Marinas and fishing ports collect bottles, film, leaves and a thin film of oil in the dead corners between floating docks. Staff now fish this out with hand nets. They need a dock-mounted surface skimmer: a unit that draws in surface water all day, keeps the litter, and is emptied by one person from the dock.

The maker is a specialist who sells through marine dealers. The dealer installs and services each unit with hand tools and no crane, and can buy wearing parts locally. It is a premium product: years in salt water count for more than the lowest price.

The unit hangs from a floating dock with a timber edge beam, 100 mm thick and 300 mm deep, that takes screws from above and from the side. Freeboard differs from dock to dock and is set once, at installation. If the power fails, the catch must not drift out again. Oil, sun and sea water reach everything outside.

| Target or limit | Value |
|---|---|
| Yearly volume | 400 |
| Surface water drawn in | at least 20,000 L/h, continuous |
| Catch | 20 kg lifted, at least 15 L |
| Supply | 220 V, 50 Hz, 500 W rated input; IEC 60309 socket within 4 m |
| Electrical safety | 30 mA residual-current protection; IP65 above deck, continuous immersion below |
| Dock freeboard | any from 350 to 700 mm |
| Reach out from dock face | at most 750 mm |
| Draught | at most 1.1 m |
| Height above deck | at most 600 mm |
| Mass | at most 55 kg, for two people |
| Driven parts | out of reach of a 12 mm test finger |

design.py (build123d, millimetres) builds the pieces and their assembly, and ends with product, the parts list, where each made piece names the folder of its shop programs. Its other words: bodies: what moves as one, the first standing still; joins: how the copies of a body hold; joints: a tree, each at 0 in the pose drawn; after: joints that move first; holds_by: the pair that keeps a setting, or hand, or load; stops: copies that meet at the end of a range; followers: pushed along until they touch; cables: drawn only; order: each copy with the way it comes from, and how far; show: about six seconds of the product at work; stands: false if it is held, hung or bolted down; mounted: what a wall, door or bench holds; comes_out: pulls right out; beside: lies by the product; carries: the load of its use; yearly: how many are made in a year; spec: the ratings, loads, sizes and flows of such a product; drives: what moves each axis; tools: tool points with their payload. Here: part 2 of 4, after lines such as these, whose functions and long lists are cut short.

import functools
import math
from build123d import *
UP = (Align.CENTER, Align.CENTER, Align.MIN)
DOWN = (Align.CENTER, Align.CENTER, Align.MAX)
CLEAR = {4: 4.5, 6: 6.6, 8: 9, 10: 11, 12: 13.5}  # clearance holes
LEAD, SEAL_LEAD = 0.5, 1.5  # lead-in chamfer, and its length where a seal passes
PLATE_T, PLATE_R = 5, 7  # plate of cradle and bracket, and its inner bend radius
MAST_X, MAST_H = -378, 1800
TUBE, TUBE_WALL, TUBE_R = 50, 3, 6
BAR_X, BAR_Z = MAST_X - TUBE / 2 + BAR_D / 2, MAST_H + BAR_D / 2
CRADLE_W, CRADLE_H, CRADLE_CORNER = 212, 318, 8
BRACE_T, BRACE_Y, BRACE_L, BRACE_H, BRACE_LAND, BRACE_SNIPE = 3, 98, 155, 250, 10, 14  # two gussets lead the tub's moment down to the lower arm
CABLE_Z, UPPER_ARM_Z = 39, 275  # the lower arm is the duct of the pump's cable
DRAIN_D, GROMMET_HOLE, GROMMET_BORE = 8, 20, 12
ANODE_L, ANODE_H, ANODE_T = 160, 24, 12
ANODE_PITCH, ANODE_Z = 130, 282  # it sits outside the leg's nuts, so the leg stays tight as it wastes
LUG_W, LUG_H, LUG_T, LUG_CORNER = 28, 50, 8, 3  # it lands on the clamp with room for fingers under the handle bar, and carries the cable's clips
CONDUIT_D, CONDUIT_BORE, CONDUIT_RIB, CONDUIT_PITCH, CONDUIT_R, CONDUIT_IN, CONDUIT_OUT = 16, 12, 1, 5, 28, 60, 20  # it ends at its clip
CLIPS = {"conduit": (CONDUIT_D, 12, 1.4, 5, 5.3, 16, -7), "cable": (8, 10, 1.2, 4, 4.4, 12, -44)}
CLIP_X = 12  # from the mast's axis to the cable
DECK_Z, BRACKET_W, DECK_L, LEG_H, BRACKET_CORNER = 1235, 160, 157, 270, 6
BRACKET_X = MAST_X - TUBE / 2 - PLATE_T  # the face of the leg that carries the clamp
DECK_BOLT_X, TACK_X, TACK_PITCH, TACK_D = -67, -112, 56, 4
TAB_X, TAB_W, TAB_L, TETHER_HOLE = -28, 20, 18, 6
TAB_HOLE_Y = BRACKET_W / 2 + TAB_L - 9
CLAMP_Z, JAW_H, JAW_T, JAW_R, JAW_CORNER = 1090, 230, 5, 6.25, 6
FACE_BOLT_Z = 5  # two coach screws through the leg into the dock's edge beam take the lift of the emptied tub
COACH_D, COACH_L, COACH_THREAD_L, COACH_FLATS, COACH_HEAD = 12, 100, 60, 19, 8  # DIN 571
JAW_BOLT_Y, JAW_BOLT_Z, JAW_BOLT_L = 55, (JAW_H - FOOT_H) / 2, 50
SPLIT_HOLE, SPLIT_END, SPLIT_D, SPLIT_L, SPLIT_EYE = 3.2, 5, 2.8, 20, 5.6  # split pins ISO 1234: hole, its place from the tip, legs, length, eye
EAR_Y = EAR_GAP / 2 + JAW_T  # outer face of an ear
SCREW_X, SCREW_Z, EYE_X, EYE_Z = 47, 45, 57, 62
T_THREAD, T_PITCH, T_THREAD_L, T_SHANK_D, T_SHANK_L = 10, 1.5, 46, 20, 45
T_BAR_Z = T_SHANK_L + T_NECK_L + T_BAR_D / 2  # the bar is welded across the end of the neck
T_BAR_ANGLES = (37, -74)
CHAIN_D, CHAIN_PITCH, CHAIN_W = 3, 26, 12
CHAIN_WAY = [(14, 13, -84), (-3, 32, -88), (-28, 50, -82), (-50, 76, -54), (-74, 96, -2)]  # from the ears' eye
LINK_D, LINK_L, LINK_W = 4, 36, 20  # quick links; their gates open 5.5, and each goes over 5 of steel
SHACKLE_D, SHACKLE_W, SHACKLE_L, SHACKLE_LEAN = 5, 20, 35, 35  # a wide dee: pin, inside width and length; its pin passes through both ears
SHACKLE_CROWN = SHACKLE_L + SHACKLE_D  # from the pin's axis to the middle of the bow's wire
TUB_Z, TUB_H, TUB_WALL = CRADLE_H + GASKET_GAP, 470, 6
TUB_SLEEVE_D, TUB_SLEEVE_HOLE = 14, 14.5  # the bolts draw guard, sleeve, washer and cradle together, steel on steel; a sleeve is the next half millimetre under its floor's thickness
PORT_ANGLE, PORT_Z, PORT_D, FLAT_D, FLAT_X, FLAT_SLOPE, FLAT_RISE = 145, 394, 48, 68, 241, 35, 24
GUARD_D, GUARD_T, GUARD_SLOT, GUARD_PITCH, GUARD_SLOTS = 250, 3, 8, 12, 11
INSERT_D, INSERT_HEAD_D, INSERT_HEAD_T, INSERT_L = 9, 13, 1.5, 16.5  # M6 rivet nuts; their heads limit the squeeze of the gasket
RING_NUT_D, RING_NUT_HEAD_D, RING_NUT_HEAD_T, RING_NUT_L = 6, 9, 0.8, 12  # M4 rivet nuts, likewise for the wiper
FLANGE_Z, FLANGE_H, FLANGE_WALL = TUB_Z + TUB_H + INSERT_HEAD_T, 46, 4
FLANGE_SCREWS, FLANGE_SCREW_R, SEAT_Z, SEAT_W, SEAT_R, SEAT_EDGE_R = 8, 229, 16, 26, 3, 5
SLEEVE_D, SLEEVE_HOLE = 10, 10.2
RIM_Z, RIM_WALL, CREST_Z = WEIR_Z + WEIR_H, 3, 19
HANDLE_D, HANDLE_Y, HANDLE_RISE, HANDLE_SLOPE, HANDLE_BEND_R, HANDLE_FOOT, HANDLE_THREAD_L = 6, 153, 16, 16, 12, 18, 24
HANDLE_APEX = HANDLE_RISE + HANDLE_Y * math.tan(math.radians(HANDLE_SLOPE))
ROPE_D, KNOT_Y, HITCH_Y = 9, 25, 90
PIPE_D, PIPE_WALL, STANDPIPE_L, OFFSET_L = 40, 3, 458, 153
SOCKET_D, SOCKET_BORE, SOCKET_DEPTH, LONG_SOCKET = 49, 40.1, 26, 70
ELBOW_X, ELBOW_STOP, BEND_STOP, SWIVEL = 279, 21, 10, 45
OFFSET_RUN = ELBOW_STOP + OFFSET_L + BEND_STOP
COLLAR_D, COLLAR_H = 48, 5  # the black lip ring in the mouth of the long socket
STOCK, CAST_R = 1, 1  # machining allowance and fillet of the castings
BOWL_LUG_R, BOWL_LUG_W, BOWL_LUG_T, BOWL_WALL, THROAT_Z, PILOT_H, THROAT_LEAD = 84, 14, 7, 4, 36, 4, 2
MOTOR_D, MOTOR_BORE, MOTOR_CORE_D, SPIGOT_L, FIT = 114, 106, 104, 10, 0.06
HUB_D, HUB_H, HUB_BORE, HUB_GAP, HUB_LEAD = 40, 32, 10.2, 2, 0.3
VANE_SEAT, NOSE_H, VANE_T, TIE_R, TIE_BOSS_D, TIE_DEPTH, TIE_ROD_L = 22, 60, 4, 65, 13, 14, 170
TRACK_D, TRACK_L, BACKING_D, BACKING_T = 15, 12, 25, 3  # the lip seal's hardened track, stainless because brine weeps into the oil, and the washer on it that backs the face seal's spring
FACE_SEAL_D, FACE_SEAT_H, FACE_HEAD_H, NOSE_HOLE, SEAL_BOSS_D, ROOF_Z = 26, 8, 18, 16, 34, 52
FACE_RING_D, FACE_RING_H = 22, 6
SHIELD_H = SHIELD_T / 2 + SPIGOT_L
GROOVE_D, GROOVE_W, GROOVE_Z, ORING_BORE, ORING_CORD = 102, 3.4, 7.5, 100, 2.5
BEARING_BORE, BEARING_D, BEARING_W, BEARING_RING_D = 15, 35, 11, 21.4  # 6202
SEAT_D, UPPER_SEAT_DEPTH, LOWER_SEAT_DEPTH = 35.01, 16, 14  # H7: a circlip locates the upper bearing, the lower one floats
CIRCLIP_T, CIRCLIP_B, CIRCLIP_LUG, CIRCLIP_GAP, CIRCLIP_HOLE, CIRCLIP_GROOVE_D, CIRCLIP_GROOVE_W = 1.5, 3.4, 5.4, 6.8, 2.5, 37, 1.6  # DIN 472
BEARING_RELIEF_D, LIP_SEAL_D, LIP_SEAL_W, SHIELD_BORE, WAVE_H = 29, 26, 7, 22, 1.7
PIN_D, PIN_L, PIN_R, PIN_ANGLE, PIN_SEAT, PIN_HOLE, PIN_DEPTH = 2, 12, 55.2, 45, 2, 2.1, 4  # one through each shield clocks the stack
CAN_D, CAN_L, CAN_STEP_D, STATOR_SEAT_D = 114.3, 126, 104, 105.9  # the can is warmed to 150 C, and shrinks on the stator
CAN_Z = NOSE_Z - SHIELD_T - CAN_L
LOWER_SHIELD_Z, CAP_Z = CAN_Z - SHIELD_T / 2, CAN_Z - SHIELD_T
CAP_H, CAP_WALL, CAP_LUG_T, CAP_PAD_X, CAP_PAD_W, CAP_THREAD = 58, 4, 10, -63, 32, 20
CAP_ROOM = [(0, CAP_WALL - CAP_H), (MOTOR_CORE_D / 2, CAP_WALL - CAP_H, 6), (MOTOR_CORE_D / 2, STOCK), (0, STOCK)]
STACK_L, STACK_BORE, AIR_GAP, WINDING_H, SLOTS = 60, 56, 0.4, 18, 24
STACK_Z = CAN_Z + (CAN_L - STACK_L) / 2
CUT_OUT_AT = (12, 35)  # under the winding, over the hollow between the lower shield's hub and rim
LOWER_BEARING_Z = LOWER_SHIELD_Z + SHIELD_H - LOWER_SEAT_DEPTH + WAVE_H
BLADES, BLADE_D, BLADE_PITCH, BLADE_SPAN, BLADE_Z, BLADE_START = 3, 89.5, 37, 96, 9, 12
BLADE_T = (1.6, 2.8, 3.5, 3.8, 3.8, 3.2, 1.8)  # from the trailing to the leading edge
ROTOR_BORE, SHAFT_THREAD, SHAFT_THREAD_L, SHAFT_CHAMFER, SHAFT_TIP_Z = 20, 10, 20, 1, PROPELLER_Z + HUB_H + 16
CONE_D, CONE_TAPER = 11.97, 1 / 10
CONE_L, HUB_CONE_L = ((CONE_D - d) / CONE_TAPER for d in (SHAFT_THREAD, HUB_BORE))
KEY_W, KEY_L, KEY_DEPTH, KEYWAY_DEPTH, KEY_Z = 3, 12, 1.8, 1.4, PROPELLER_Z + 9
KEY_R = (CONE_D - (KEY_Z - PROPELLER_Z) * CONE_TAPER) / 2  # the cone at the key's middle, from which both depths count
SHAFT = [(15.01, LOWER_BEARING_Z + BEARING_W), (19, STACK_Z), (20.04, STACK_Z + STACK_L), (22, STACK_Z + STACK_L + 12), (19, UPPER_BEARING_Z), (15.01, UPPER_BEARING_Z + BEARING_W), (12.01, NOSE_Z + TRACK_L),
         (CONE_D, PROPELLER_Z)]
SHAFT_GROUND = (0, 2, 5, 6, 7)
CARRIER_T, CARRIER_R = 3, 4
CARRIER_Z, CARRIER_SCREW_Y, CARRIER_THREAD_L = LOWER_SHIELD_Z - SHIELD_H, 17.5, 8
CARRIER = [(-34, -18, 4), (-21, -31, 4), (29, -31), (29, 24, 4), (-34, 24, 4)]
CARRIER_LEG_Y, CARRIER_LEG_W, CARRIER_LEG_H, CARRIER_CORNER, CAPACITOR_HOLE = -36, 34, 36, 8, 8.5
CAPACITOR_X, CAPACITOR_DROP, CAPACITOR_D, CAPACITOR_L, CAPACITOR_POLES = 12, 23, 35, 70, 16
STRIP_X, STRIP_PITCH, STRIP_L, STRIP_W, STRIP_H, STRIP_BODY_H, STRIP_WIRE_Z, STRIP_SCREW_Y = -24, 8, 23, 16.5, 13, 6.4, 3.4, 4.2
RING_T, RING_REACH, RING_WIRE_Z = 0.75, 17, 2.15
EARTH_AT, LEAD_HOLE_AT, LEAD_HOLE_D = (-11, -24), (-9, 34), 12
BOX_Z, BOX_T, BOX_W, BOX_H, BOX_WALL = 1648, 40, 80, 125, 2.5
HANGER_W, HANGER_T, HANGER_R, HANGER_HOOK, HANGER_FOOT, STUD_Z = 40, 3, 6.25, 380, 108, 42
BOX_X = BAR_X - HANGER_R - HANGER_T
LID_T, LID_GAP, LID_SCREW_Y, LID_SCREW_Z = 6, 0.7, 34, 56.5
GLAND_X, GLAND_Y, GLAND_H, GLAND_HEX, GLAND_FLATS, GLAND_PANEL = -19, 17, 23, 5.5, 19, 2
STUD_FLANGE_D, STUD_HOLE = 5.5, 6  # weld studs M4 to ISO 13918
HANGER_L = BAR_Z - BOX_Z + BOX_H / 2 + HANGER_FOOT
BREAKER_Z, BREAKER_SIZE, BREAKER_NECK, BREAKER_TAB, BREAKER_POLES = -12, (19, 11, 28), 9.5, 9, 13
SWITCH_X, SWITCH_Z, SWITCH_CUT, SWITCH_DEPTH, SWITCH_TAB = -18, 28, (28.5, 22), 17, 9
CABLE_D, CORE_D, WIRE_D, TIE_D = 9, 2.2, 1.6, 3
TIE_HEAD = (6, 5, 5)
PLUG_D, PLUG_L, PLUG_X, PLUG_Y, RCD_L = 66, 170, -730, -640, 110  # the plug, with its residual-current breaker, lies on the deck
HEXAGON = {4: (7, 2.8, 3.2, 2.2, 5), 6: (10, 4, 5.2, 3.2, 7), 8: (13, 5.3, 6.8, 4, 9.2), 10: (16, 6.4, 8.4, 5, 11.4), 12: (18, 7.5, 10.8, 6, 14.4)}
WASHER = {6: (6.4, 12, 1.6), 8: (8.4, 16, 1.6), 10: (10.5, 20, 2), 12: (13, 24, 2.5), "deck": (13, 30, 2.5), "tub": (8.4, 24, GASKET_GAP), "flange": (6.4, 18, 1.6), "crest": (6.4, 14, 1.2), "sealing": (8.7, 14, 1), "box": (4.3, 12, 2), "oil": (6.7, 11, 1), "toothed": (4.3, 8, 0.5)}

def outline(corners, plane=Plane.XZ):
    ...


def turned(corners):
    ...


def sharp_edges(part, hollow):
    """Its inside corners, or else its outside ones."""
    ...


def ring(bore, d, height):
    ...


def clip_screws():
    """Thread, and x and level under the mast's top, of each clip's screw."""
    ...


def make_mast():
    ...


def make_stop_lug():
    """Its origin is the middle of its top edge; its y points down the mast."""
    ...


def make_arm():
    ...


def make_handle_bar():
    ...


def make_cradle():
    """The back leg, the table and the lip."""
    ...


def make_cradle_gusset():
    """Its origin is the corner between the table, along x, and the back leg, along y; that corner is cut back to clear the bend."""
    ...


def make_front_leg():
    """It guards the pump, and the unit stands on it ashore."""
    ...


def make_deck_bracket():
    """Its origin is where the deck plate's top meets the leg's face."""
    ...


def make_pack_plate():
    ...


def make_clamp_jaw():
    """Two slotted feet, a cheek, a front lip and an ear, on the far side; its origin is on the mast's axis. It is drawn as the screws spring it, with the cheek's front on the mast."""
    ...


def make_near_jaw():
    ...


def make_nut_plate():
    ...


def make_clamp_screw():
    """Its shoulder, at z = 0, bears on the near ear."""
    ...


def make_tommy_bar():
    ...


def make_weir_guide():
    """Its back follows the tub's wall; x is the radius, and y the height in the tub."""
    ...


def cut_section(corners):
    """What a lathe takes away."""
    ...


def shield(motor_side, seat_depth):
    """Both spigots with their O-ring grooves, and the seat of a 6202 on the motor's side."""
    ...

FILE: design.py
def make_lower_shield():
    with BuildPart() as part:
        add(shield(1, LOWER_SEAT_DEPTH))
        with Locations(LEAD_HOLE_AT):
            Hole(LEAD_HOLE_D / 2)
        with Locations((0, -CARRIER_SCREW_Y, -SHIELD_H), (0, CARRIER_SCREW_Y, -SHIELD_H)):  # M4
            Cylinder(2, CARRIER_THREAD_L, align=UP, mode=Mode.SUBTRACT)
            Cylinder(1.65, CARRIER_THREAD_L + 1.5, align=UP, mode=Mode.SUBTRACT)
    return part.part


def make_motor_can():
    out, bore, step, shoulder = CAN_D / 2, MOTOR_BORE / 2, CAN_STEP_D / 2, STACK_Z - CAN_Z
    seat, seat_top = STATOR_SEAT_D / 2, shoulder + STACK_L
    with BuildPart() as can:
        revolve(outline([(bore + LEAD, 0), (out, 0), (out, CAN_L), (bore + LEAD, CAN_L), (bore, CAN_L - SEAL_LEAD), (bore, seat_top + SEAL_LEAD), (seat, seat_top), (seat, shoulder), (step, shoulder), (step, SPIGOT_L + 1), (bore, SPIGOT_L + 1), (bore, SEAL_LEAD)]), Axis.Z)
        with Locations((0, 0, 0), (0, 0, CAN_L)):
            with PolarLocations(PIN_R, 1, PIN_ANGLE):
                Hole(PIN_HOLE / 2, PIN_DEPTH)
    return can.part


@functools.cache
def cap_casting():
    """The cup that holds capacitor and terminals; its origin is the middle of its mouth."""
    with BuildPart() as cap:
        revolve(outline([(0, -CAP_H), (MOTOR_D / 2, -CAP_H, 10), (MOTOR_D / 2, STOCK), (0, STOCK)]), Axis.Z)
        with BuildSketch(Plane.XY.offset(STOCK)):
            for angle in (45, 135):
                SlotCenterToCenter(2 * TIE_R, BOWL_LUG_W + 2, rotation=angle)
        extrude(amount=-CAP_LUG_T - STOCK)
        with BuildSketch(Plane.YZ.offset(CAP_PAD_X)):  # pad of the cable gland
            with Locations((0, CABLE_Z - CAP_Z)):
                Circle(CAP_PAD_W / 2)
                Rectangle(CAP_PAD_W, CAP_Z - CABLE_Z + STOCK, align=(Align.CENTER, Align.MIN))
        extrude(amount=15)
        cut_section(CAP_ROOM)
        fillet(sharp_edges(cap.part, hollow=True), CAST_R)
    return cap.part


def make_end_cap():
    bore = MOTOR_BORE / 2
    with BuildPart() as cap:
        add(cap_casting())
        cut_section([(0, -SPIGOT_L - 1), (bore, -SPIGOT_L - 1), (bore, -SEAL_LEAD), (bore + LEAD, 0), (MOTOR_D, 0), (MOTOR_D, 5), (0, 5)])
        with PolarLocations(TIE_R, 4, 45):
            Hole(CLEAR[6] / 2)
        with Locations(Location((CAP_PAD_X, 0, CABLE_Z - CAP_Z), (0, -90, 0))):
            Hole(CAP_THREAD / 2, CAP_THREAD)  # M20 x 1.5 for a gland to EN 62444
        with PolarLocations(PIN_R, 1, PIN_ANGLE):
            Hole(PIN_HOLE / 2, PIN_DEPTH)
    return cap.part


def shaft_outline(stock=0):
    """From its lower end; each step up to a seat has a lead-in. With stock, as turned before the seats are ground."""
    corners, start = [(0, 0)], 0
    for k, (d, level) in enumerate(SHAFT):
        end, more = level - LOWER_BEARING_Z, stock * (k in SHAFT_GROUND)
        before, after = SHAFT[k - 1][0] if k else 0, SHAFT[min(k + 1, len(SHAFT) - 1)][0]
        corners += [(d / 2 - LEAD, start), (d / 2 + more, start + LEAD + more)] if d - before > 1 and k in SHAFT_GROUND else [(d / 2 + more, start)]
        corners += [(d / 2 + more, end - 2 * (LEAD + more)), (d / 2 - LEAD, end)] if d - after > 1 and d < BEARING_BORE + 1 else [(d / 2 + more, end)]
        start = end
    r, tip = SHAFT_THREAD / 2, SHAFT_TIP_Z - LOWER_BEARING_Z
    run_out = [(r + 2 * stock, start + CONE_L - 2 * stock / CONE_TAPER)] if stock else []
    return corners + run_out + [(r, start + CONE_L), (r, tip - SHAFT_CHAMFER), (r - SHAFT_CHAMFER, tip), (0, tip)]


def make_pump_shaft():
    with BuildPart() as shaft:
        revolve(outline(shaft_outline()), Axis.Z)
        with BuildSketch(Plane.YZ.offset(KEY_R - KEY_DEPTH)):  # keyway to DIN 6885
            with Locations((0, KEY_Z - LOWER_BEARING_Z)):
                SlotOverall(KEY_L, KEY_W, rotation=90)
        extrude(amount=KEY_W, mode=Mode.SUBTRACT)
    return shaft.part


def blade_stations():
    """Plane, height and thickness of each radial section of a right-handed blade."""
    angles = [k * BLADE_SPAN / (len(BLADE_T) - 1) for k in range(len(BLADE_T))]
    return [(Plane.XZ.rotated((0, 0, a)), BLADE_Z + BLADE_PITCH * a / 360, t) for a, t in zip(angles, BLADE_T)]


@functools.cache
def propeller_casting():
    hub, tip = HUB_D / 2, BLADE_D / 2
    side = [(hub - 3, 3), (hub - 0.5, 3), (hub + 0.3, 0, 2), (tip, 0)]  # a face of the blade, with the fillet at its root
    with BuildPart() as blade:
        loft([outline([(r, z - t / 2 - h, *more) for r, h, *more in side] + [(r, z + t / 2 + h, *more) for r, h, *more in side[::-1]], plane) for plane, z, t in blade_stations()])
    with BuildPart() as propeller:
        revolve(outline([(0, -STOCK), (HUB_D / 2, -STOCK), (HUB_D / 2, HUB_H, 8), (0, HUB_H)]), Axis.Z)
        with PolarLocations(0, BLADES, BLADE_START):
            add(blade.part)
    return propeller.part


def make_propeller():
    bore, cone = HUB_BORE / 2, (CONE_D - HUB_LEAD * CONE_TAPER) / 2
    with BuildPart() as propeller:
        add(propeller_casting())
        cut_section([(0, -5), (HUB_D, -5), (HUB_D, 0), (cone + HUB_LEAD, 0), (cone, HUB_LEAD), (bore, HUB_CONE_L), (bore, HUB_H + 5), (0, HUB_H + 5)])
        Box(KEY_R + KEYWAY_DEPTH, KEY_W, 3 * HUB_H, align=(Align.MIN, Align.CENTER, Align.CENTER), mode=Mode.SUBTRACT)
    return propeller.part


def make_carrier():
    """Hangs under the lower shield, with the terminal strip on it and the capacitor on its leg."""
    leg, edge = CARRIER_LEG_Y, CARRIER[1][1]
    with BuildPart() as carrier:
        extrude(outline(CARRIER, Plane.XY), amount=-CARRIER_T)
        extrude(outline([(leg - CARRIER_T, -CARRIER_LEG_H), (leg, -CARRIER_LEG_H), (leg, -CARRIER_T, CARRIER_R), (edge, -CARRIER_T), (edge, 0), (leg - CARRIER_T, 0, CARRIER_R + CARRIER_T)], Plane.YZ.offset(CAPACITOR_X)), amount=CARRIER_LEG_W / 2, both=True)
        fillet(carrier.edges().filter_by(Axis.Y).group_by(Axis.Z)[0], CARRIER_CORNER)
        with Locations((0, -CARRIER_SCREW_Y), (0, CARRIER_SCREW_Y)):
            Hole(CLEAR[4] / 2, CARRIER_T)
        with Locations((STRIP_X, -STRIP_PITCH / 2), (STRIP_X, STRIP_PITCH / 2)):
            Hole(1.25, CARRIER_T)  # M2.5
        with Locations(EARTH_AT):
            Hole(2, CARRIER_T)  # M4, for the earth alone
        with Locations(Location((CAPACITOR_X, leg, -CAPACITOR_DROP), (-90, 0, 0))):
            Hole(CAPACITOR_HOLE / 2, CARRIER_T)
    return carrier.part


def make_box_hanger():
    """A hairpin over the handle bar, on whose axis its origin is; its inner leg reaches down inside the mast."""
    with BuildPart() as hanger:
        with BuildSketch(Plane.XZ):
            Circle(HANGER_R + HANGER_T)
            Circle(HANGER_R, mode=Mode.SUBTRACT)
            split(bisect_by=Plane.ZX)
            for side, length in ((-1, HANGER_L), (1, HANGER_HOOK)):
                with Locations((side * (HANGER_R + HANGER_T / 2), 0)):
                    Rectangle(HANGER_T, length, align=(Align.CENTER, Align.MAX))
        extrude(amount=HANGER_W / 2, both=True)
    return hanger.part


# ---------------------------------------------------------------- bought: fasteners
def hexagon(flats, height, bore=0):
    with BuildPart() as part:
        Cylinder(0.578 * flats, height, align=UP)
        chamfer(part.edges().filter_by(GeomType.CIRCLE), min(0.07 * flats, height / 4))
        with BuildSketch():
            RegularPolygon(flats / 2, 6, major_radius=False)
        extrude(amount=height, mode=Mode.INTERSECT)
        if bore:
            Hole(bore / 2)
    return part.part


def shank(d, length):
    return turned([(0, -length), (0.42 * d, -length), (d / 2, 0.08 * d - length), (d / 2, 0), (0, 0)])


def hex_bolt(d, length):
    with BuildPart() as bolt:
        add(hexagon(*HEXAGON[d][:2]))
        add(shank(d, length))
    return bolt.part


def hex_nut(d, thin=False):
    return hexagon(HEXAGON[d][0], HEXAGON[d][3 if thin else 2], d)


def lock_nut(d):
    flats, _, height, _, total = HEXAGON[d]
    with BuildPart() as nut:
        add(hexagon(flats, height))
        revolve(outline([(0, height), (0.47 * flats, height), (0.4 * flats, total), (0, total)]), Axis.Z)
        Hole(d / 2)
    return nut.part


def headed_screw(d, length, head_d, head_h, edge, key=0):
    """A round head with that edge radius, and a hexagon socket of that key or else a cross recess."""
    with BuildPart() as screw:
        revolve(outline([(0, 0), (head_d / 2, 0), (head_d / 2, head_h, edge), (0, head_h)]), Axis.Z)
        add(shank(d, length))
        with BuildSketch(Plane.XY.offset(head_h)):
            if key:
                RegularPolygon(key / 2, 6, major_radius=False)
            else:
                Rectangle(0.5 * head_d, 0.12 * head_d)
                Rectangle(0.12 * head_d, 0.5 * head_d)
        extrude(amount=-0.55 * head_h, mode=Mode.SUBTRACT)
    return screw.part


def socket_screw(length):
    return headed_screw(6, length, 10, 6, 0.6, key=5)


def button_screw(length):
    return headed_screw(6, length, 10.5, 3.3, 2.8, key=4)


def rivet_nut(thread, d, head_d, head_t, length):
    """It hangs under z = 0; its thread is in the last 40% of its length."""
    r, bore, start = thread / 2, thread / 2 + 0.1, -0.6 * length
    return turned([(r, -length), (d / 2 - LEAD, -length), (d / 2, LEAD - length), (d / 2, 0), (head_d / 2, 0), (head_d / 2, head_t), (bore, head_t), (bore, start), (r, start)])


def weld_stud(length):
    """M4; its flange is welded on at z = 0."""
    flange = STUD_FLANGE_D / 2
    return turned([(0, 0), (flange, 0), (flange, 1), (1.8, 1), (1.8, 2), (2, 2), (2, length - 0.4), (1.6, length), (0, length)])


def make_jaw_bolt():
    with BuildPart() as bolt:
        add(hex_bolt(12, JAW_BOLT_L))
        with Locations(Location((0, 0, SPLIT_END - JAW_BOLT_L), (0, 90, 0))):
            Hole(SPLIT_HOLE / 2)
    return bolt.part


def make_coach_screw():
    r = COACH_D / 2
    with BuildPart() as screw:
        add(hexagon(COACH_FLATS, COACH_HEAD))
        add(turned([(0, -COACH_L), (1, -COACH_L), (r, COACH_D - COACH_L), (r, 0), (0, 0)]))
    return screw.part


def split_pin(d):
    """Half-round wire, as opened behind a bolt of that diameter, whose axis is z; its eye is toward +x."""
    gap, eye, spread = 0.03, (SPLIT_EYE - SPLIT_D) / 2, math.radians(60)
    r, tail = d / 2, SPLIT_L - d - SPLIT_D * spread
    bent = Vector(-r - SPLIT_D * math.sin(spread), gap + SPLIT_D * (1 - math.cos(spread)))
    with BuildPart() as pin:
        with BuildLine() as wire:
            neck = TangentArc((r, gap), (r + 2.6, 0.7 * eye), tangent=(1, 0))
            Line((r, gap), (-r, gap))
            TangentArc((-r, gap), bent, tangent=(-1, 0))
            Line(bent, bent + Vector(-math.cos(spread), math.sin(spread)) * tail)
            mirror(about=Plane.XZ)
            TangentArc(neck @ 1, (r + 2.6, -0.7 * eye), tangent=neck % 1)
        with BuildSketch(Plane.YZ):
            with Locations((gap, 0)):
                Circle(SPLIT_D / 2 - gap)
            split(bisect_by=Plane.YZ.offset(gap))
        sweep(path=wire.wire())
    return pin.part


def toothed_washer():
    """M4, as flattened."""
    bore, d, thickness = WASHER["toothed"]
    with BuildPart() as washer:
        add(ring(bore, d, thickness))
        with PolarLocations(d / 2, 8):
            Box(2, 1.2, 2 * thickness, mode=Mode.SUBTRACT)
    return washer.part


def make_circlip():
    """Sprung into its groove; it thins toward its lugs."""
    out = CIRCLIP_GROOVE_D / 2
    eye_x = CIRCLIP_GAP / 2 + CIRCLIP_HOLE
    eye_y = -math.sqrt((out - CIRCLIP_LUG + CIRCLIP_HOLE) ** 2 - eye_x ** 2)
    with BuildPart() as clip:
        with BuildSketch():
            Circle(out)
            with Locations((0, -0.2 * CIRCLIP_B)):
                Circle(out - 0.8 * CIRCLIP_B, mode=Mode.SUBTRACT)
            with Locations((-eye_x, eye_y), (eye_x, eye_y)):
                Circle(CIRCLIP_HOLE)
                Circle(CIRCLIP_HOLE / 2, mode=Mode.SUBTRACT)
            Rectangle(CIRCLIP_GAP + 0.2, 2 * out, align=(Align.CENTER, Align.MAX), mode=Mode.SUBTRACT)
        extrude(amount=CIRCLIP_T)
    return clip.part


def make_anode():
    with BuildPart() as anode:
        with BuildSketch():
            RectangleRounded(ANODE_H, ANODE_L, 6)
            with GridLocations(0, ANODE_PITCH, 1, 2):
                Circle(CLEAR[6] / 2, mode=Mode.SUBTRACT)
        extrude(amount=ANODE_T)
        chamfer(anode.faces().sort_by(Axis.Z)[-1].outer_wire().edges(), 2)
    return anode.part


def oval_link(d, length, width):
    """Flat in xy, along x; length and width are those of the wire's middle."""
    with BuildPart() as link:
        with BuildSketch(mode=Mode.PRIVATE) as track:
            SlotOverall(length, width)
        path = track.sketch.wire()
        with BuildSketch(Plane(path @ 0, z_dir=path % 0)):
            Circle(d / 2)
        sweep(path=path)
    return link.part


def make_shackle():
    """Its origin is the middle of its pin, which lies along y; the bow hangs toward -z, and the eye toward +y is tapped."""
    leg, end = (SHACKLE_W + SHACKLE_D) / 2, -SHACKLE_CROWN
    with BuildPart() as shackle:
        with BuildLine(Plane.YZ) as bow:
            Line((-leg, 0), (-leg, end + leg))
            ThreePointArc((-leg, end + leg), (0, end), (leg, end + leg))
            Line((leg, end + leg), (leg, 0))
        with BuildSketch():
            with Locations((0, -leg)):
                Circle(SHACKLE_D / 2 - 0.05)
        sweep(path=bow.line)
        for y, bore in ((-leg, SHACKLE_D + 0.3), (leg, SHACKLE_D)):
            with Locations(Location((0, y, 0), (90, 0, 0))):
                Cylinder(SHACKLE_D, SHACKLE_D)
                Cylinder(bore / 2, SHACKLE_D, mode=Mode.SUBTRACT)
    return shackle.part


def make_shackle_pin():
    """Its collar bears on z = 0; its flat head has a hole for a seizing wire."""
    with BuildPart() as pin:
        add(shank(SHACKLE_D, SHACKLE_W + 2 * SHACKLE_D))
        Cylinder(0.8 * SHACKLE_D, 2, align=UP)
        with BuildSketch(Plane.XZ):
            with Locations((0, SHACKLE_D)):
                RectangleRounded(1.5 * SHACKLE_D, 2 * SHACKLE_D, 2)
            with Locations((0, 1.3 * SHACKLE_D)):
                Circle(1, mode=Mode.SUBTRACT)
        extrude(amount=SHACKLE_D / 4, both=True)
    return pin.part


def make_tether():
    """A chain from a quick link in the shackle's bow, hanging in a bight, to a quick link in the bracket's tab; its origin is the ears' eye."""
    tab = Vector(BRACKET_X + TAB_X, TAB_HOLE_Y, DECK_Z - PLATE_T / 2) - EAR_EYE
    quick, link = oval_link(LINK_D, LINK_L, LINK_W - LINK_D), oval_link(CHAIN_D, CHAIN_PITCH + CHAIN_D, CHAIN_W - CHAIN_D)
    across = (LINK_W - LINK_D) / 2
    hung = (SHACKLE * Pos(0, 0, -SHACKLE_CROWN)).position - EAR_EYE + (0, 0, (SHACKLE_D + LINK_D - LINK_L) / 2)
    links = [Plane(hung, (0, 0, 1), (0, 1, 0)).location * quick, Plane(tab + (0, across, 0), (0, 0, 1), (1, 0, 0)).location * quick]
    way = Edge.make_spline([hung + (0, 0, (LINK_D - LINK_L) / 2), *CHAIN_WAY, tab + (-1, across - 2, (LINK_D - LINK_L) / 2)])
    count, normal = math.ceil(way.length / CHAIN_PITCH), Vector(0, 1, 0)
    for k in range(count):
        a, b = way @ (k / count), way @ ((k + 1) / count)
        normal = (b - a).cross(normal).normalized()  # each link stands square to the last
        links.append(Plane((a + b) / 2, b - a, normal).location * link)
    return Part([solid for part in links for solid in part.solids()])


def rope_knot(rod_d):
    """A round turn about a rod along y, and two half hitches toward -x."""
    r = ROPE_D / 2
    with BuildPart() as knot:
        with Locations(Location((0, -0.9 * r, 0), (90, 0, 0)), Location((0, 0.9 * r, 0), (90, 0, 0))):
            Torus(rod_d / 2 + r, r)
        for k, lean in ((2.3, 18), (3.9, -14)):
            with Locations(Location((-rod_d / 2 - k * r, 0, 0), (0, 90 + lean, 0))):
                Torus(1.9 * r, 0.95 * r)
    return knot.part


# ---------------------------------------------------------------- bought: pipe fittings
def socket(stop, depth):
    """A solvent socket for 40 mm pipe, along z; the pipe's end stops at stop."""
    out, bore, way = SOCKET_D / 2, SOCKET_BORE / 2, PIPE_D / 2 - PIPE_WALL
    return [(0, 0), (out, 0), (out, stop + depth), (0, stop + depth)], [(0, 0), (way, 0), (way, stop), (bore, stop), (bore, stop + depth - 1), (bore + 1, stop + depth), (0, stop + depth)]


def fitting(legs):
    """Legs that meet in a knee at the origin: (place, outside, passage)."""
    with BuildPart() as part:
        Sphere(SOCKET_D / 2 + 0.5, rotation=(20, 30, 0))
        for place, outer, _ in legs:
            add(place * turned(outer))
        Sphere(PIPE_D / 2 - PIPE_WALL + 0.5, rotation=(20, 30, 0), mode=Mode.SUBTRACT)
        for place, _, passage in legs:
            add(place * turned(passage), mode=Mode.SUBTRACT)
    return part.part


def make_tank_elbow():
    """Its socket points along z, its collar and G 1 1/2 thread along -x."""
    seat, way, thread = ELBOW_X - FLAT_X, PIPE_D / 2 - PIPE_WALL, 47.8 / 2
    tail = [(0, 0), (SOCKET_D / 2 - 1, 0), (SOCKET_D / 2 - 1, seat - 5), (31, seat - 5), (31, seat), (thread, seat), (thread, seat + 20), (0, seat + 20)]
    return fitting([(Location(), *socket(ELBOW_STOP, SOCKET_DEPTH)), (Rot(0, -90, 0), tail, [(0, 0), (way, 0), (way, seat + 20), (0, seat + 20)])])


def make_pipe_bend():
    """A long socket up, and a short one 45 degrees off straight down."""
    outer, passage = socket(BEND_STOP, LONG_SOCKET)
    return fitting([(Location(), outer, passage), (Rot(180 - SWIVEL, 0, 0), *socket(BEND_STOP, SOCKET_DEPTH))])


def make_socket_ring():
    """Stretched over the pipe."""
    grip, out = PIPE_D / 2 - 0.5, COLLAR_D / 2
    return turned([(grip, 0), (out, 0), (out, COLLAR_H, 2), (grip, COLLAR_H)])


# ---------------------------------------------------------------- bought: motor and seals
def stator_slots():
    with BuildSketch() as slots:
        with PolarLocations(STACK_BORE / 2 + 9, SLOTS):
            SlotOverall(14, 4.5)
    return slots.sketch


def make_stator_core():
    bore, out = STACK_BORE / 2, MOTOR_BORE / 2
    with BuildPart() as core:
        revolve(outline([(bore, 0), (out - LEAD, 0), (out, LEAD), (out, STACK_L), (bore, STACK_L)]), Axis.Z)
        extrude(stator_slots(), amount=STACK_L, mode=Mode.SUBTRACT)
    return core.part


def make_stator_winding():
    inner, out = STACK_BORE / 2 + 1.5, 47
    with BuildPart() as winding:
        extrude(stator_slots(), amount=STACK_L)
        for z, far in ((0, -WINDING_H), (STACK_L, STACK_L + WINDING_H)):
            revolve(outline([(inner, z), (out, z), (out, far, 5), (inner, far, 5)]), Axis.Z)
    return winding.part


def make_rotor():
    bore, out = ROTOR_BORE / 2, STACK_BORE / 2 - AIR_GAP
    return turned([(bore, 0), (15, 0), (16, -8), (out - 1, -8), (out, 0), (out, STACK_L), (out - 1, STACK_L + 8), (16, STACK_L + 8), (15, STACK_L), (bore + 0.3, STACK_L), (bore, STACK_L - 0.3)])


def make_inner_ring():
    return turned([(BEARING_BORE / 2, 0, 0.6), (BEARING_RING_D / 2, 0), (BEARING_RING_D / 2, BEARING_W), (BEARING_BORE / 2, BEARING_W, 0.6)])


def make_outer_ring():
    """With balls and seals."""
    return turned([(BEARING_RING_D / 2 + 0.1, 0.3), (BEARING_RELIEF_D / 2, 0.3), (BEARING_RELIEF_D / 2, 0), (BEARING_D / 2, 0, 0.6), (BEARING_D / 2, BEARING_W, 0.6), (BEARING_RELIEF_D / 2, BEARING_W), (BEARING_RELIEF_D / 2, BEARING_W - 0.3), (BEARING_RING_D / 2 + 0.1, BEARING_W - 0.3)])

def make_wave_washer():
    thickness, turns = 0.4, [math.radians(10 * k) for k in range(36)]
    wave = (WAVE_H - thickness) / 2
    edges = [Edge.make_spline([(d / 2 * math.cos(a), d / 2 * math.sin(a), wave + wave * math.cos(3 * a)) for a in turns], periodic=True) for d in (29, 34.6)]
    with BuildPart() as washer:
        extrude(Face.make_surface_from_curves(*edges), amount=thickness, dir=(0, 0, 1))
    return washer.part


def make_seal_track():
    bore, out = SHAFT[6][0] / 2 - 0.005, TRACK_D / 2
    return turned([(bore, 0, 0.3), (out, 0), (out, TRACK_L - 1), (out - 0.3, TRACK_L), (bore, TRACK_L)])


def make_lip_seal():
    r, out, w = TRACK_D / 2 - 0.1, LIP_SEAL_D / 2, LIP_SEAL_W
    return turned([(r + 1.5, 0), (out - 0.4, 0), (out, 0.7), (out, w), (out - 1.4, w), (out - 1.4, 2), (r + 2.4, 2), (r + 2.6, w - 0.4), (r + 1.6, w - 0.4), (r, 5), (r + 1.4, 2)])


def make_seal_head():
    """Spring, bellows and carbon face, at their working length."""
    return turned([(5.8, 0.6), (6.4, 0), (12, 0), (12, 3), (10.5, 3), (10.5, 12), (12, 12), (12, 15), (9.5, 15), (9.5, FACE_HEAD_H), (7, FACE_HEAD_H), (7, 8), (5.8, 8)])


def make_seal_cup():
    """Nitrile, round the ceramic seat; it is squeezed into its bore."""
    out, ceramic = FACE_SEAL_D / 2 + 0.3, FACE_RING_D / 2
    return turned([(ceramic, 1), (out, 1), (out, FACE_SEAT_H - 1), (out - 0.6, FACE_SEAT_H), (NOSE_HOLE / 2, FACE_SEAT_H), (NOSE_HOLE / 2, FACE_RING_H), (ceramic, FACE_RING_H)])


def make_o_ring():
    """Stretched into its groove."""
    with BuildPart() as o_ring:
        Torus(MOTOR_BORE / 2 - 1, ORING_CORD / 2)
    return o_ring.part


def make_key():
    with BuildPart() as key:
        with BuildSketch():
            SlotOverall(KEY_L, KEY_W)
        extrude(amount=KEY_W)
    return key.part


# ---------------------------------------------------------------- bought: electrics
def make_pump_gland():
    """M20 x 1.5; it seats on z = 0."""
    with BuildPart() as gland:
        add(hexagon(24, 5))
        with Locations((0, 0, 6.5)):
            add(hexagon(24, 9))
        revolve(outline([(0, -7), (10, -7), (10, 7), (11.5, 7), (11.5, 24, 4), (0, 24)]), Axis.Z)
        Hole(CABLE_D / 2 + 0.1)
    return gland.part


def grommet(bore, hole, plate):
    """Its bead is pushed through the plate, which lies on z = 0."""
    r, seat = bore / 2, hole / 2
    return turned([(r, -3, 0.4), (seat - 0.8, -3), (seat + 0.7, -0.5), (seat + 0.7, 0), (seat, 0), (seat, plate), (seat + 2.5, plate), (seat + 2.5, plate + 2, 0.8), (r, plate + 2, 0.8)])


def gland_hexagon(flats, z, height):
    with BuildPart() as part:
        with Locations((0, 0, z)):
            Cylinder(0.578 * flats, height, align=UP)
        chamfer(part.faces().sort_by(Axis.Z)[-1].edges(), 0.05 * flats)
        with BuildSketch(Plane.XY.offset(z)):
            RegularPolygon(flats / 2, 6, major_radius=False)
        extrude(amount=height, mode=Mode.INTERSECT)
    return part.part


def make_gland_body():
    """M16 x 1.5; the panel's outer face is z = 0."""
    top = 0.66 * GLAND_H
    with BuildPart() as body:
        add(gland_hexagon(GLAND_FLATS, 1, GLAND_HEX - 1))
        revolve(outline([(0, -7), (7.3, -7), (8, -6.3), (8, 1.5), (8.05, 1.5), (8.05, top), (0, top)]), Axis.Z)
        cut_section([(0, -9), (5.4, -9), (5.4, GLAND_HEX), (6.6, GLAND_HEX), (6.6, top + 1), (0, top + 1)])
    return body.part


def make_gland_seal():
    with BuildPart() as seal:
        revolve(outline([(5, GLAND_HEX), (6.55, GLAND_HEX), (6.55, 0.7 * GLAND_H), (5.6, 0.93 * GLAND_H), (5, 0.93 * GLAND_H)]), Axis.Z)
        add(ring(16.2, GLAND_FLATS, 1))
    return seal.part


def make_gland_dome():
    low, out = GLAND_HEX + 1, 0.48 * GLAND_FLATS
    with BuildPart() as nut:
        add(gland_hexagon(GLAND_FLATS, low, 0.64 * GLAND_H - low))
        with BuildSketch(Plane.XZ):
            with BuildLine():
                Polyline((6.2, GLAND_H), (0, GLAND_H), (0, low), (out, low), (out, 0.7 * GLAND_H))
                RadiusArc((out, 0.7 * GLAND_H), (6.2, GLAND_H), -0.42 * GLAND_FLATS)
            make_face()
        revolve(axis=Axis.Z)
        cut_section([(0, low - 1), (8.1, low - 1), (8.1, 0.67 * GLAND_H), (6.6, 0.7 * GLAND_H + 0.1), (5.7, 0.93 * GLAND_H), (5.7, GLAND_H + 1), (0, GLAND_H + 1)])
    return nut.part


def make_gland_nut():
    with BuildPart() as nut:
        add(gland_hexagon(22, GLAND_PANEL, 5), rotation=(180, 0, 0))
        Hole(8.05)
    return nut.part


def p_clip(bore, width, band, screw, hole, reach, level):
    """Its lower leg lies on z = 0, with the screw at the origin; the loop is toward +x, round an axis along y."""
    r, tail = bore / 2, width / 2
    with BuildPart() as clip:
        with BuildSketch(Plane.XZ):
            with Locations((reach, r + band)):
                Circle(r + band)
            with Locations((-tail, 0)):
                Rectangle(reach + tail, 2 * band, align=(Align.MIN, Align.MIN))
            with Locations((reach, r + band)):
                Circle(r, mode=Mode.SUBTRACT)
        extrude(amount=width / 2, both=True)
        fillet(clip.edges().filter_by(Axis.Z).group_by(Axis.X)[0], 0.4 * width)
        Hole(hole / 2)
    return clip.part


def make_conduit():
    """Corrugated; it rises inside the mast, bows over its edge toward +y, and ends in its clip. Its origin is the centre of the bow."""
    with BuildPart() as conduit:
        with BuildLine(Plane.YZ) as path:
            Line((-CONDUIT_R, -CONDUIT_IN), (-CONDUIT_R, 0))
            RadiusArc((-CONDUIT_R, 0), (CONDUIT_R, 0), CONDUIT_R)
            Line((CONDUIT_R, 0), (CONDUIT_R, -CONDUIT_OUT))
        way = path.wire()
        with BuildSketch(Plane(way @ 0, z_dir=way % 0)):
            Circle(CONDUIT_D / 2 - CONDUIT_RIB)
            Circle(CONDUIT_BORE / 2, mode=Mode.SUBTRACT)
        sweep(path=way)
        ribs = int(way.length / CONDUIT_PITCH)
        with BuildSketch(*[Plane(way @ ((k + 0.5) / ribs), z_dir=way % ((k + 0.5) / ribs)) for k in range(ribs)]):
            Circle(CONDUIT_D / 2)
            Circle((CONDUIT_BORE + CONDUIT_RIB) / 2, mode=Mode.SUBTRACT)
        extrude(amount=CONDUIT_PITCH / 4, both=True)
    return conduit.part


def make_tie_head():
    with BuildPart() as head:
        Box(*TIE_HEAD)
        fillet(head.edges(), 0.8)
    return head.part


def make_capacitor():
    r = CAPACITOR_D / 2
    return turned([(0, -10), (3.2, -10), (4, -9.2), (4, 0), (r, 0, 1), (r, CAPACITOR_L, 1), (r - 2, CAPACITOR_L), (r - 2, CAPACITOR_L - 2), (0, CAPACITOR_L - 2)])


def make_capacitor_tags():
    with BuildPart() as tags:
        for x in (-CAPACITOR_POLES / 2, CAPACITOR_POLES / 2):
            with Locations((x, 0, CAPACITOR_L - 1.6)):
                Box(6.3, 7.8, 0.8)
            for y in (-3.1, 3.9):
                with BuildSketch(Plane.XZ.offset(-y)):
                    with Locations((x, CAPACITOR_L + 3.5)):
                        RectangleRounded(6.3, 11, 1)
                    with Locations((x, CAPACITOR_L + 5)):
                        Circle(0.8, mode=Mode.SUBTRACT)
                extrude(amount=0.8)
    return tags.part


def make_terminal_strip():
    with BuildPart() as strip:
        Box(STRIP_L - 2, 5.1, 2.5, align=UP)
        with GridLocations(STRIP_PITCH, 0, 3, 1):
            Box(STRIP_PITCH - 1, STRIP_W, STRIP_BODY_H, align=UP)
            with GridLocations(0, 2 * STRIP_SCREW_Y, 1, 2):
                Cylinder(3.05, STRIP_H, align=UP)
                with Locations((0, 0, STRIP_H)):
                    CounterBoreHole(1.75, 2.25, STRIP_H - STRIP_WIRE_Z - 2.2, STRIP_H - STRIP_WIRE_Z)
            with Locations(Location((0, 0, STRIP_WIRE_Z), (90, 0, 0))):
                Hole(2.23)
        with GridLocations(STRIP_PITCH, 0, 2, 1):
            Hole(1.35)
    return strip.part


def make_terminal_tubes():
    with BuildPart() as tubes:
        with Locations(*[(k * STRIP_PITCH, 0, STRIP_WIRE_Z) for k in (-1, 0, 1)]):
            Cylinder(2.2, STRIP_W - 4, rotation=(90, 0, 0))
            Cylinder(1.4, STRIP_W, rotation=(90, 0, 0), mode=Mode.SUBTRACT)
            with GridLocations(0, 2 * STRIP_SCREW_Y, 1, 2):
                Cylinder(1.28, STRIP_H, align=UP, mode=Mode.SUBTRACT)
    return tubes.part


def make_terminal_screws():
    with BuildPart() as screws:
        with Locations((0, 0, STRIP_H - 1.5)):
            with GridLocations(STRIP_PITCH, 2 * STRIP_SCREW_Y, 3, 2):
                Cylinder(1.25, STRIP_H - STRIP_WIRE_Z - 2.9, align=DOWN)
                Cylinder(2, 1.75, align=DOWN)
                Box(5, 0.8, 1.8, mode=Mode.SUBTRACT)
    return screws.part


def make_ring_terminal():
    with BuildPart() as terminal:
        with BuildSketch():
            Circle(4)
            Rectangle(9, 3, align=(Align.MIN, Align.CENTER))
            Circle(2.15, mode=Mode.SUBTRACT)
        extrude(amount=RING_T)
        with BuildSketch(Plane.YZ.offset(7)):
            with Locations((0, RING_WIRE_Z)):
                Circle(RING_WIRE_Z - 0.05)
                Circle(CORE_D / 2 + 0.1, mode=Mode.SUBTRACT)
        extrude(amount=RING_REACH - 7)
    return terminal.part


def make_cut_out():
    with BuildPart() as cut_out:
        Box(22, 9, 5, align=DOWN)
        fillet(cut_out.edges().filter_by(Axis.X), 1)
    return cut_out.part


BOX_BACK = Plane((0, 0, 0), (0, -1, 0), (-1, 0, 0))  # the box's back, seen from its lid
BOX_DEPTH = BOX_T - LID_T - LID_GAP


def box_wall():
    """The wall with its corner posts."""
    with BuildSketch() as wall:
        RectangleRounded(BOX_W, BOX_H, 3)
        Rectangle(BOX_W - 2 * BOX_WALL, BOX_H - 2 * BOX_WALL, mode=Mode.SUBTRACT)
        with GridLocations(2 * LID_SCREW_Y, 2 * LID_SCREW_Z, 2, 2):
            Rectangle(8, 8)
    return wall.sketch


def make_box():
    with BuildPart() as box:
        with BuildSketch(BOX_BACK):
            RectangleRounded(BOX_W, BOX_H, 3)
        extrude(amount=BOX_WALL)
        extrude(BOX_BACK * box_wall(), amount=BOX_DEPTH)
        with Locations(BOX_BACK):
            with Locations((0, 0, BOX_DEPTH)):
                with GridLocations(2 * LID_SCREW_Y, 2 * LID_SCREW_Z, 2, 2):
                    Hole(1.1, 12)
            with GridLocations(0, 2 * STUD_Z, 1, 2):
                Hole(STUD_HOLE / 2)
        with Locations((GLAND_X, -GLAND_Y, BOX_WALL - BOX_H / 2), (GLAND_X, GLAND_Y, BOX_WALL - BOX_H / 2)):
            Hole(8.1, BOX_WALL)
        with Locations((SWITCH_X, BOX_W / 2, SWITCH_Z)):
            Box(SWITCH_CUT[1], 4 * BOX_WALL, SWITCH_CUT[0], mode=Mode.SUBTRACT)
        with Locations(Location((SWITCH_X, BOX_W / 2, BREAKER_Z), (-90, 0, 0))):
            Hole(BREAKER_NECK / 2 + 0.1, BOX_WALL)
    return box.part


def make_box_gasket():
    with BuildPart() as gasket:
        extrude(box_wall(), amount=1)
        with GridLocations(2 * LID_SCREW_Y, 2 * LID_SCREW_Z, 2, 2):
            Hole(1.6)
    return gasket.part


def make_box_lid():
    with BuildPart() as lid:
        extrude(box_wall(), amount=LID_T)
        with BuildSketch(Plane.XY.offset(LID_T)):
            RectangleRounded(BOX_W, BOX_H, 3)
        extrude(amount=-BOX_WALL)
        chamfer(lid.faces().sort_by(Axis.Z)[-1].edges(), 1)
        with Locations((0, 0, LID_T)):
            with GridLocations(2 * LID_SCREW_Y, 2 * LID_SCREW_Z, 2, 2):
                CounterBoreHole(1.6, 3, 2.7)
    return lid.part


def make_breaker():
    """The panel's outer face is z = 0; its neck and reset button stand through it, and its two tabs point to -z."""
    with BuildPart() as breaker:
        with Locations((0, 0, -BOX_WALL)):
            Box(*BREAKER_SIZE, align=DOWN)
            Cylinder(BREAKER_NECK / 2, 8, align=UP)
            Cylinder(3.2, 13, align=UP)
        with Locations((0, 0, -BOX_WALL - BREAKER_SIZE[2])):
            with GridLocations(BREAKER_POLES, 0, 2, 1):
                Box(0.8, 6.3, BREAKER_TAB, align=DOWN)
    return breaker.part


def make_breaker_boot():
    """A nut with a rubber dome, through which the button is pressed."""
    with BuildPart() as boot:
        add(hexagon(14, 4))
        revolve(outline([(0, 4), (6.5, 4), (6, 15, 4), (0, 15)]), Axis.Z)
        cut_section([(0, 0), (BREAKER_NECK / 2, 0), (BREAKER_NECK / 2, 14, 3), (0, 14)])
    return boot.part


def make_switch():
    """It snaps in from z = 0; its four tabs point to -z."""
    long, wide = SWITCH_CUT
    with BuildPart() as switch:
        Box(31, 25, 2.2, align=UP)
        Box(long - 0.1, wide - 0.1, SWITCH_DEPTH, align=DOWN)
        with BuildSketch(Plane.XZ):
            Polygon((long / 2 - 0.2, -BOX_WALL), (long / 2 + 0.5, -BOX_WALL - 0.2), (long / 2 - 0.2, -11), align=None)
            mirror(about=Plane.YZ)
        extrude(amount=5, both=True)
        with Locations((0, 0, -2)):
            Box(26, 20, 5, align=UP, mode=Mode.SUBTRACT)
        with Locations((5, 0, -SWITCH_DEPTH)):
            with GridLocations(10, 11, 2, 2):
                Box(0.8, 6.3, SWITCH_TAB, align=DOWN)
    return switch.part


def make_rocker():
    with BuildPart() as rocker:
        extrude(outline([(-12.9, -2), (12.9, -2), (12.9, 5), (0, 1.8), (-12.9, 1.8)]), amount=9.95, both=True)
    return rocker.part


def make_plug():
    """IEC 60309, 2P + E, 16 A, behind the case of its breaker; the cable enters at the origin, along z."""
    start = PLUG_L - 30 - RCD_L
    with BuildPart() as plug:
        with Locations((0, 0, start)):
            Box(PLUG_D, PLUG_D, RCD_L, align=UP)
        fillet(plug.edges(), 8)
        with Locations(*[Location((PLUG_D / 2, y, start + RCD_L / 2), (0, 90, 0)) for y in (-12, 12)]):  # test and reset buttons
            Cylinder(7, 3, align=UP)
        add(turned([(0, 0), (14, 0, 3), (15, 22), (22, start), (22, PLUG_L - 18), (31, PLUG_L - 18, 2), (31, PLUG_L, 2), (21.7, PLUG_L), (21.7, PLUG_L + 29), (19, PLUG_L + 29), (19, PLUG_L), (0, PLUG_L)]))
        Cylinder(CABLE_D / 2 + 0.1, 40, align=UP, mode=Mode.SUBTRACT)
        with Locations((0, 0, start + RCD_L - 4)):  # the room of the breaker's works, which are not drawn
            Box(PLUG_D - 8, PLUG_D - 8, RCD_L - 18, align=DOWN, mode=Mode.SUBTRACT)
    return plug.part


def make_plug_pins():
    with BuildPart() as pins:
        for angle, d in ((30, 5), (150, 5), (270, 7)):
            with PolarLocations(8.75, 1, angle):
                Cylinder(d / 2, 27, align=UP)
    return pins.part


# ---------------------------------------------------------------- places
EAR_EYE = Vector(MAST_X + EYE_X, 0, CLAMP_Z + EYE_Z)
ALONG_X, AGAINST_X, ALONG_Y, AGAINST_Y, OVER = Rot(0, 90, 0), Rot(0, -90, 0), Rot(-90, 0, 0), Rot(90, 0, 0), Rot(180, 0, 0)
CLAMP = Pos(MAST_X, 0, CLAMP_Z)
SHACKLE = Pos(EAR_EYE) * Rot(0, -SHACKLE_LEAN, 0)
JAW_BOLTS = [Pos(BRACKET_X, y, CLAMP_Z + z) for z in (JAW_BOLT_Z, -JAW_BOLT_Z) for y in (-JAW_BOLT_Y, JAW_BOLT_Y)]
FACE_BOLTS = [Pos(BRACKET_X, y, CLAMP_Z + FACE_BOLT_Z) * ALONG_X for y in (-JAW_BOLT_Y, JAW_BOLT_Y)]
# two pack plates are welded behind the jaws' feet; two hang behind the leg, and keep the bolts' heads off the dock
PACKS = [*[(BRACKET_X, z) for z in (JAW_BOLT_Z, -JAW_BOLT_Z)], *[(BRACKET_X - k * PLATE_T, FACE_BOLT_Z) for k in (2, 3)]]
ANODE_X = CRADLE_W / 2 - 2 * PLATE_T - HEXAGON[6][2]
BRACES = [Plane((PLATE_T - CRADLE_W / 2, y - BRACE_T / 2, CRADLE_H - PLATE_T), (1, 0, 0), (0, 1, 0)).location for y in (-BRACE_Y, BRACE_Y)]
LUG = Plane((MAST_X, TUBE / 2, MAST_H), (1, 0, 0), (0, 1, 0)).location
CONDUIT_CLIP, CABLE_CLIP = (LUG * Pos(x, -level, LUG_T) for _, x, level in clip_screws())
CONDUIT_Y, CLIPPED_Y = (TUBE / 2 + LUG_T + band + bore / 2 for bore, _, band, *_ in CLIPS.values())
CONDUIT = Pos(MAST_X + CLIP_X, CONDUIT_Y - CONDUIT_R, MAST_H + 5)
T_SCREWS = [CLAMP * Pos(SCREW_X, -EAR_Y, z) * AGAINST_Y * Rot(0, 0, -angle) for z, angle in zip((SCREW_Z, -SCREW_Z), T_BAR_ANGLES)]
LEG_SCREWS = [Pos(CRADLE_W / 2, y, ANODE_Z) for y in (-ANODE_PITCH / 2, ANODE_PITCH / 2)]
ELBOW = Rot(0, 0, PORT_ANGLE) * Pos(ELBOW_X, 0, TUB_Z + PORT_Z) * Rot(-SWIVEL, 0, 0)
BEND = ELBOW * Pos(0, 0, OFFSET_RUN) * Rot(SWIVEL, 0, 0)
CREST = RIM_Z + CREST_Z
KNOT = Pos(0, KNOT_Y, CREST + HANDLE_APEX - KNOT_Y * math.tan(math.radians(HANDLE_SLOPE))) * Rot(-HANDLE_SLOPE, 0, 0)
HITCH = Pos(BAR_X, HITCH_Y, BAR_Z) * Rot(0, -110, 0)
PUMP = Rot(0, 0, -90)  # the motor's gland faces +y
CARRIER_UNDER = PUMP * Pos(0, 0, CARRIER_Z - CARRIER_T)
CAPACITOR = PUMP * Pos(CAPACITOR_X, CARRIER_LEG_Y, CARRIER_Z - CAPACITOR_DROP) * ALONG_Y * Rot(0, 0, 90)
STRIP = CARRIER_UNDER * Pos(STRIP_X, 0, 0) * OVER * Rot(0, 0, 90)
CUT_OUT = PUMP * Pos(*CUT_OUT_AT, STACK_Z - WINDING_H)
BOX = Pos(BOX_X, 0, BOX_Z)
BACK = BOX * BOX_BACK.location
SWITCH, BREAKER = (BOX * Plane((SWITCH_X, BOX_W / 2, z), (0, 0, 1), (0, 1, 0)).location for z in (SWITCH_Z, BREAKER_Z))
BOX_GLANDS = [BOX * Pos(GLAND_X, y, -BOX_H / 2) * OVER for y in (-GLAND_Y, GLAND_Y)]
BOX_EARTHS = [BACK * Pos(0, -STUD_Z, BOX_WALL + WASHER["box"][2] + HEXAGON[4][2] + k * RING_T) * Rot(0, 0, turn) for k, turn in enumerate((30, 150))]
PUMP_EARTH = CARRIER_UNDER * Pos(*EARTH_AT) * Rot(0, 180, 0)
EARTH_WASHERS = [p * Pos(0, 0, RING_T) for p in (PUMP_EARTH, BOX_EARTHS[1])]
PLUG = Pos(PLUG_X, PLUG_Y, DECK_Z - PLATE_T + PLUG_D / 2) * AGAINST_X
PIPE_X, PIPE_Y, _ = BEND.position
# the three cables hang in a bight beside the bracket, which is their slack for the mast's travel
BIGHT = [(-420, -42, 1335), (-411, -84, 1272), (-403, -98, 1200), (-392, -132, 1092), (-394, -230, 1038), (-400, -330, 1044), (-416, -450, 1090), (-432, -545, 1175), (-462, -600, DECK_Z + 7.5)]
BIGHT_PLACES = [Plane(p, (1, 0, 0), Vector(BIGHT[min(k + 1, len(BIGHT) - 1)]) - Vector(BIGHT[max(k - 1, 0)])).location for k, p in enumerate(BIGHT)]
BIGHT_TIES, TIE_LOOP_R, PIPE_TIE_Z = [BIGHT_PLACES[k] for k in (0, 3, 5)], 1.3 * CABLE_D, 1262
TIE_HEADS = [*(p * Pos(TIE_LOOP_R + 2.5, 0, 0) for p in BIGHT_TIES[1:]), Pos(PIPE_X, PIPE_Y, PIPE_TIE_Z) * Rot(0, 0, -40) * Pos(PIPE_D / 2 + 4, 0, 0)]


def polar(radius, count, z, start=0):
    return [Pos(0, 0, z) * place for place in PolarLocations(radius, count, start)]


if __name__ == "__main__":
    arm, pack, t_screw, t_bar, gusset, guide = make_arm(), make_pack_plate(), make_clamp_screw(), make_tommy_bar(), make_cradle_gusset(), make_weir_guide()
    washer_6, washer_8, washer_12 = (ring(*WASHER[d]) for d in (6, 8, 12))
    nut_6, nut_8, nut_12 = (lock_nut(d) for d in (6, 8, 12))
    plain_4, plain_6, thin_6 = hex_nut(4), hex_nut(6), hex_nut(6, thin=True)
    jaw_bolt, tub_bolt, tie_rod, pump_screw, bowl_screw, flange_screw, leg_screw = make_jaw_bolt(), hex_bolt(8, 35), shank(6, TIE_ROD_L), socket_screw(16), socket_screw(30), socket_screw(35), button_screw(40)
    ring_screw, pan_4, pan_2_5 = headed_screw(4, 16, 8, 3.1, 1.6), headed_screw(4, 8, 8, 3.1, 1.6), headed_screw(2.5, 10, 5, 2.1, 1)
    lid_screw, coach_screw, bolt_pin, screw_pin, earth_washer, tie_head = headed_screw(2.9, 13, 5.5, 2.4, 1.1), make_coach_screw(), split_pin(12), split_pin(T_THREAD), toothed_washer(), make_tie_head()
    tub_insert, ring_insert = rivet_nut(6, INSERT_D, INSERT_HEAD_D, INSERT_HEAD_T, INSERT_L), rivet_nut(4, RING_NUT_D, RING_NUT_HEAD_D, RING_NUT_HEAD_T, RING_NUT_L)
    tub_spacer, flange_washer, crest_washer, sealing_washer, box_washer = (ring(*WASHER[use]) for use in ("tub", "flange", "crest", "sealing", "box"))
    sleeve, tub_sleeve, o_ring = ring(6.4, SLEEVE_D, SEAT_Z), ring(8.4, TUB_SLEEVE_D, TUB_WALL), make_o_ring()
    inner_ring, outer_ring, ring_terminal = make_inner_ring(), make_outer_ring(), make_ring_terminal()
    gland_body, gland_seal, gland_dome, gland_nut, box_stud = make_gland_body(), make_gland_seal(), make_gland_dome(), make_gland_nut(), weld_stud(16)
    dowel = turned([(0, 0), (PIN_D / 2 - 0.2, 0), (PIN_D / 2, 0.3), (PIN_D / 2, PIN_L - 0.3), (PIN_D / 2 - 0.2, PIN_L), (0, PIN_L)])
    guard_top, flange_top = TUB_Z + TUB_WALL + GUARD_T, FLANGE_Z + FLANGE_H
    assembly = Compound(children=[
        Pos(BRACKET_X, 0, DECK_Z) * make_deck_bracket(),  # Deck bracket-1
        Pos(BRACKET_X + DECK_BOLT_X, 0, DECK_Z) * ring(*WASHER["deck"]),  # Deck washer-1
        Pos(BRACKET_X + DECK_BOLT_X, 0, DECK_Z + WASHER["deck"][2]) * coach_screw,  # Deck bolt-1
        *[Plane.YZ.location * Pos(0, CLAMP_Z + z, x) * pack for x, z in PACKS],  # Pack plate
        *[p * washer_12 for p in FACE_BOLTS],  # Face washer
        *[p * Pos(0, 0, WASHER[12][2]) * coach_screw for p in FACE_BOLTS],  # Face bolt
        CLAMP * make_near_jaw(),  # Near jaw-1
        CLAMP * make_clamp_jaw(),  # Clamp jaw-1
        CLAMP * Pos(SCREW_X, EAR_Y, 0) * ALONG_Y * make_nut_plate(),  # Nut plate-1
        *[p * Pos(-PLATE_T, 0, 0) * AGAINST_X * jaw_bolt for p in JAW_BOLTS],  # Jaw bolt
        *[p * Pos(PLATE_T + JAW_T, 0, 0) * ALONG_X * washer_12 for p in JAW_BOLTS],  # Jaw washer
        *[p * Pos(PLATE_T + JAW_T + WASHER[12][2], 0, 0) * ALONG_X * nut_12 for p in JAW_BOLTS],  # Jaw nut
        *[p * Pos(JAW_BOLT_L - PLATE_T - SPLIT_END, 0, 0) * AGAINST_X * bolt_pin for p in JAW_BOLTS],  # Bolt split pin
        *[p * t_screw for p in T_SCREWS],  # Clamp screw
        *[p * Pos(0, 0, T_BAR_Z) * ALONG_X * t_bar for p in T_SCREWS],  # Tommy bar
        *[p * Pos(0, 0, SPLIT_END - T_THREAD_L) * screw_pin for p in T_SCREWS],  # Screw split pin
        SHACKLE * make_shackle(),  # Shackle-1
        SHACKLE * Pos(0, -SHACKLE_W / 2 - SHACKLE_D, 0) * AGAINST_Y * make_shackle_pin(),  # Shackle pin-1
        Pos(EAR_EYE) * make_tether(),  # Tether-1
        Pos(MAST_X, 0, 0) * make_mast(),  # Mast-1
        *[Pos(MAST_X + TUBE / 2, 0, z) * arm for z in (CABLE_Z, UPPER_ARM_Z)],  # Arm
        Pos(BAR_X, 0, BAR_Z) * ALONG_Y * make_handle_bar(),  # Handle bar-1
        LUG * make_stop_lug(),  # Stop lug-1
        CONDUIT * make_conduit(),  # Conduit-1
        CONDUIT_CLIP * p_clip(*CLIPS["conduit"]),  # Conduit clip-1
        CONDUIT_CLIP * Pos(0, 0, 2 * CLIPS["conduit"][2]) * headed_screw(5, 8, 9.5, 3.7, 1.9),  # Conduit clip screw-1
        CABLE_CLIP * p_clip(*CLIPS["cable"]),  # Cable clip-1
        CABLE_CLIP * Pos(0, 0, 2 * CLIPS["cable"][2]) * pan_4,  # Cable clip screw-1
        *[p * tie_head for p in TIE_HEADS],  # Tie head
        make_cradle(),  # Cradle-1
        *[p * gusset for p in BRACES],  # Cradle gusset
        Pos(-CRADLE_W / 2, 0, CABLE_Z) * ALONG_X * grommet(GROMMET_BORE, GROMMET_HOLE, PLATE_T),  # Grommet-1
        Pos(MAST_X + TUBE / 2, 0, CABLE_Z) * AGAINST_X * grommet(GROMMET_BORE, GROMMET_HOLE, TUBE_WALL),  # Mast grommet-1
        Plane.YZ.offset(CRADLE_W / 2 - PLATE_T).location * make_front_leg(),  # Front leg-1
        *[p * ALONG_X * leg_screw for p in LEG_SCREWS],  # Leg screw
        *[p * Pos(-2 * PLATE_T, 0, 0) * AGAINST_X * plain_6 for p in LEG_SCREWS],  # Leg nut
        Pos(ANODE_X, 0, ANODE_Z) * AGAINST_X * make_anode(),  # Anode-1
        *[p * Pos(ANODE_X - ANODE_T - CRADLE_W / 2, 0, 0) * AGAINST_X * nut_6 for p in LEG_SCREWS],  # Anode nut
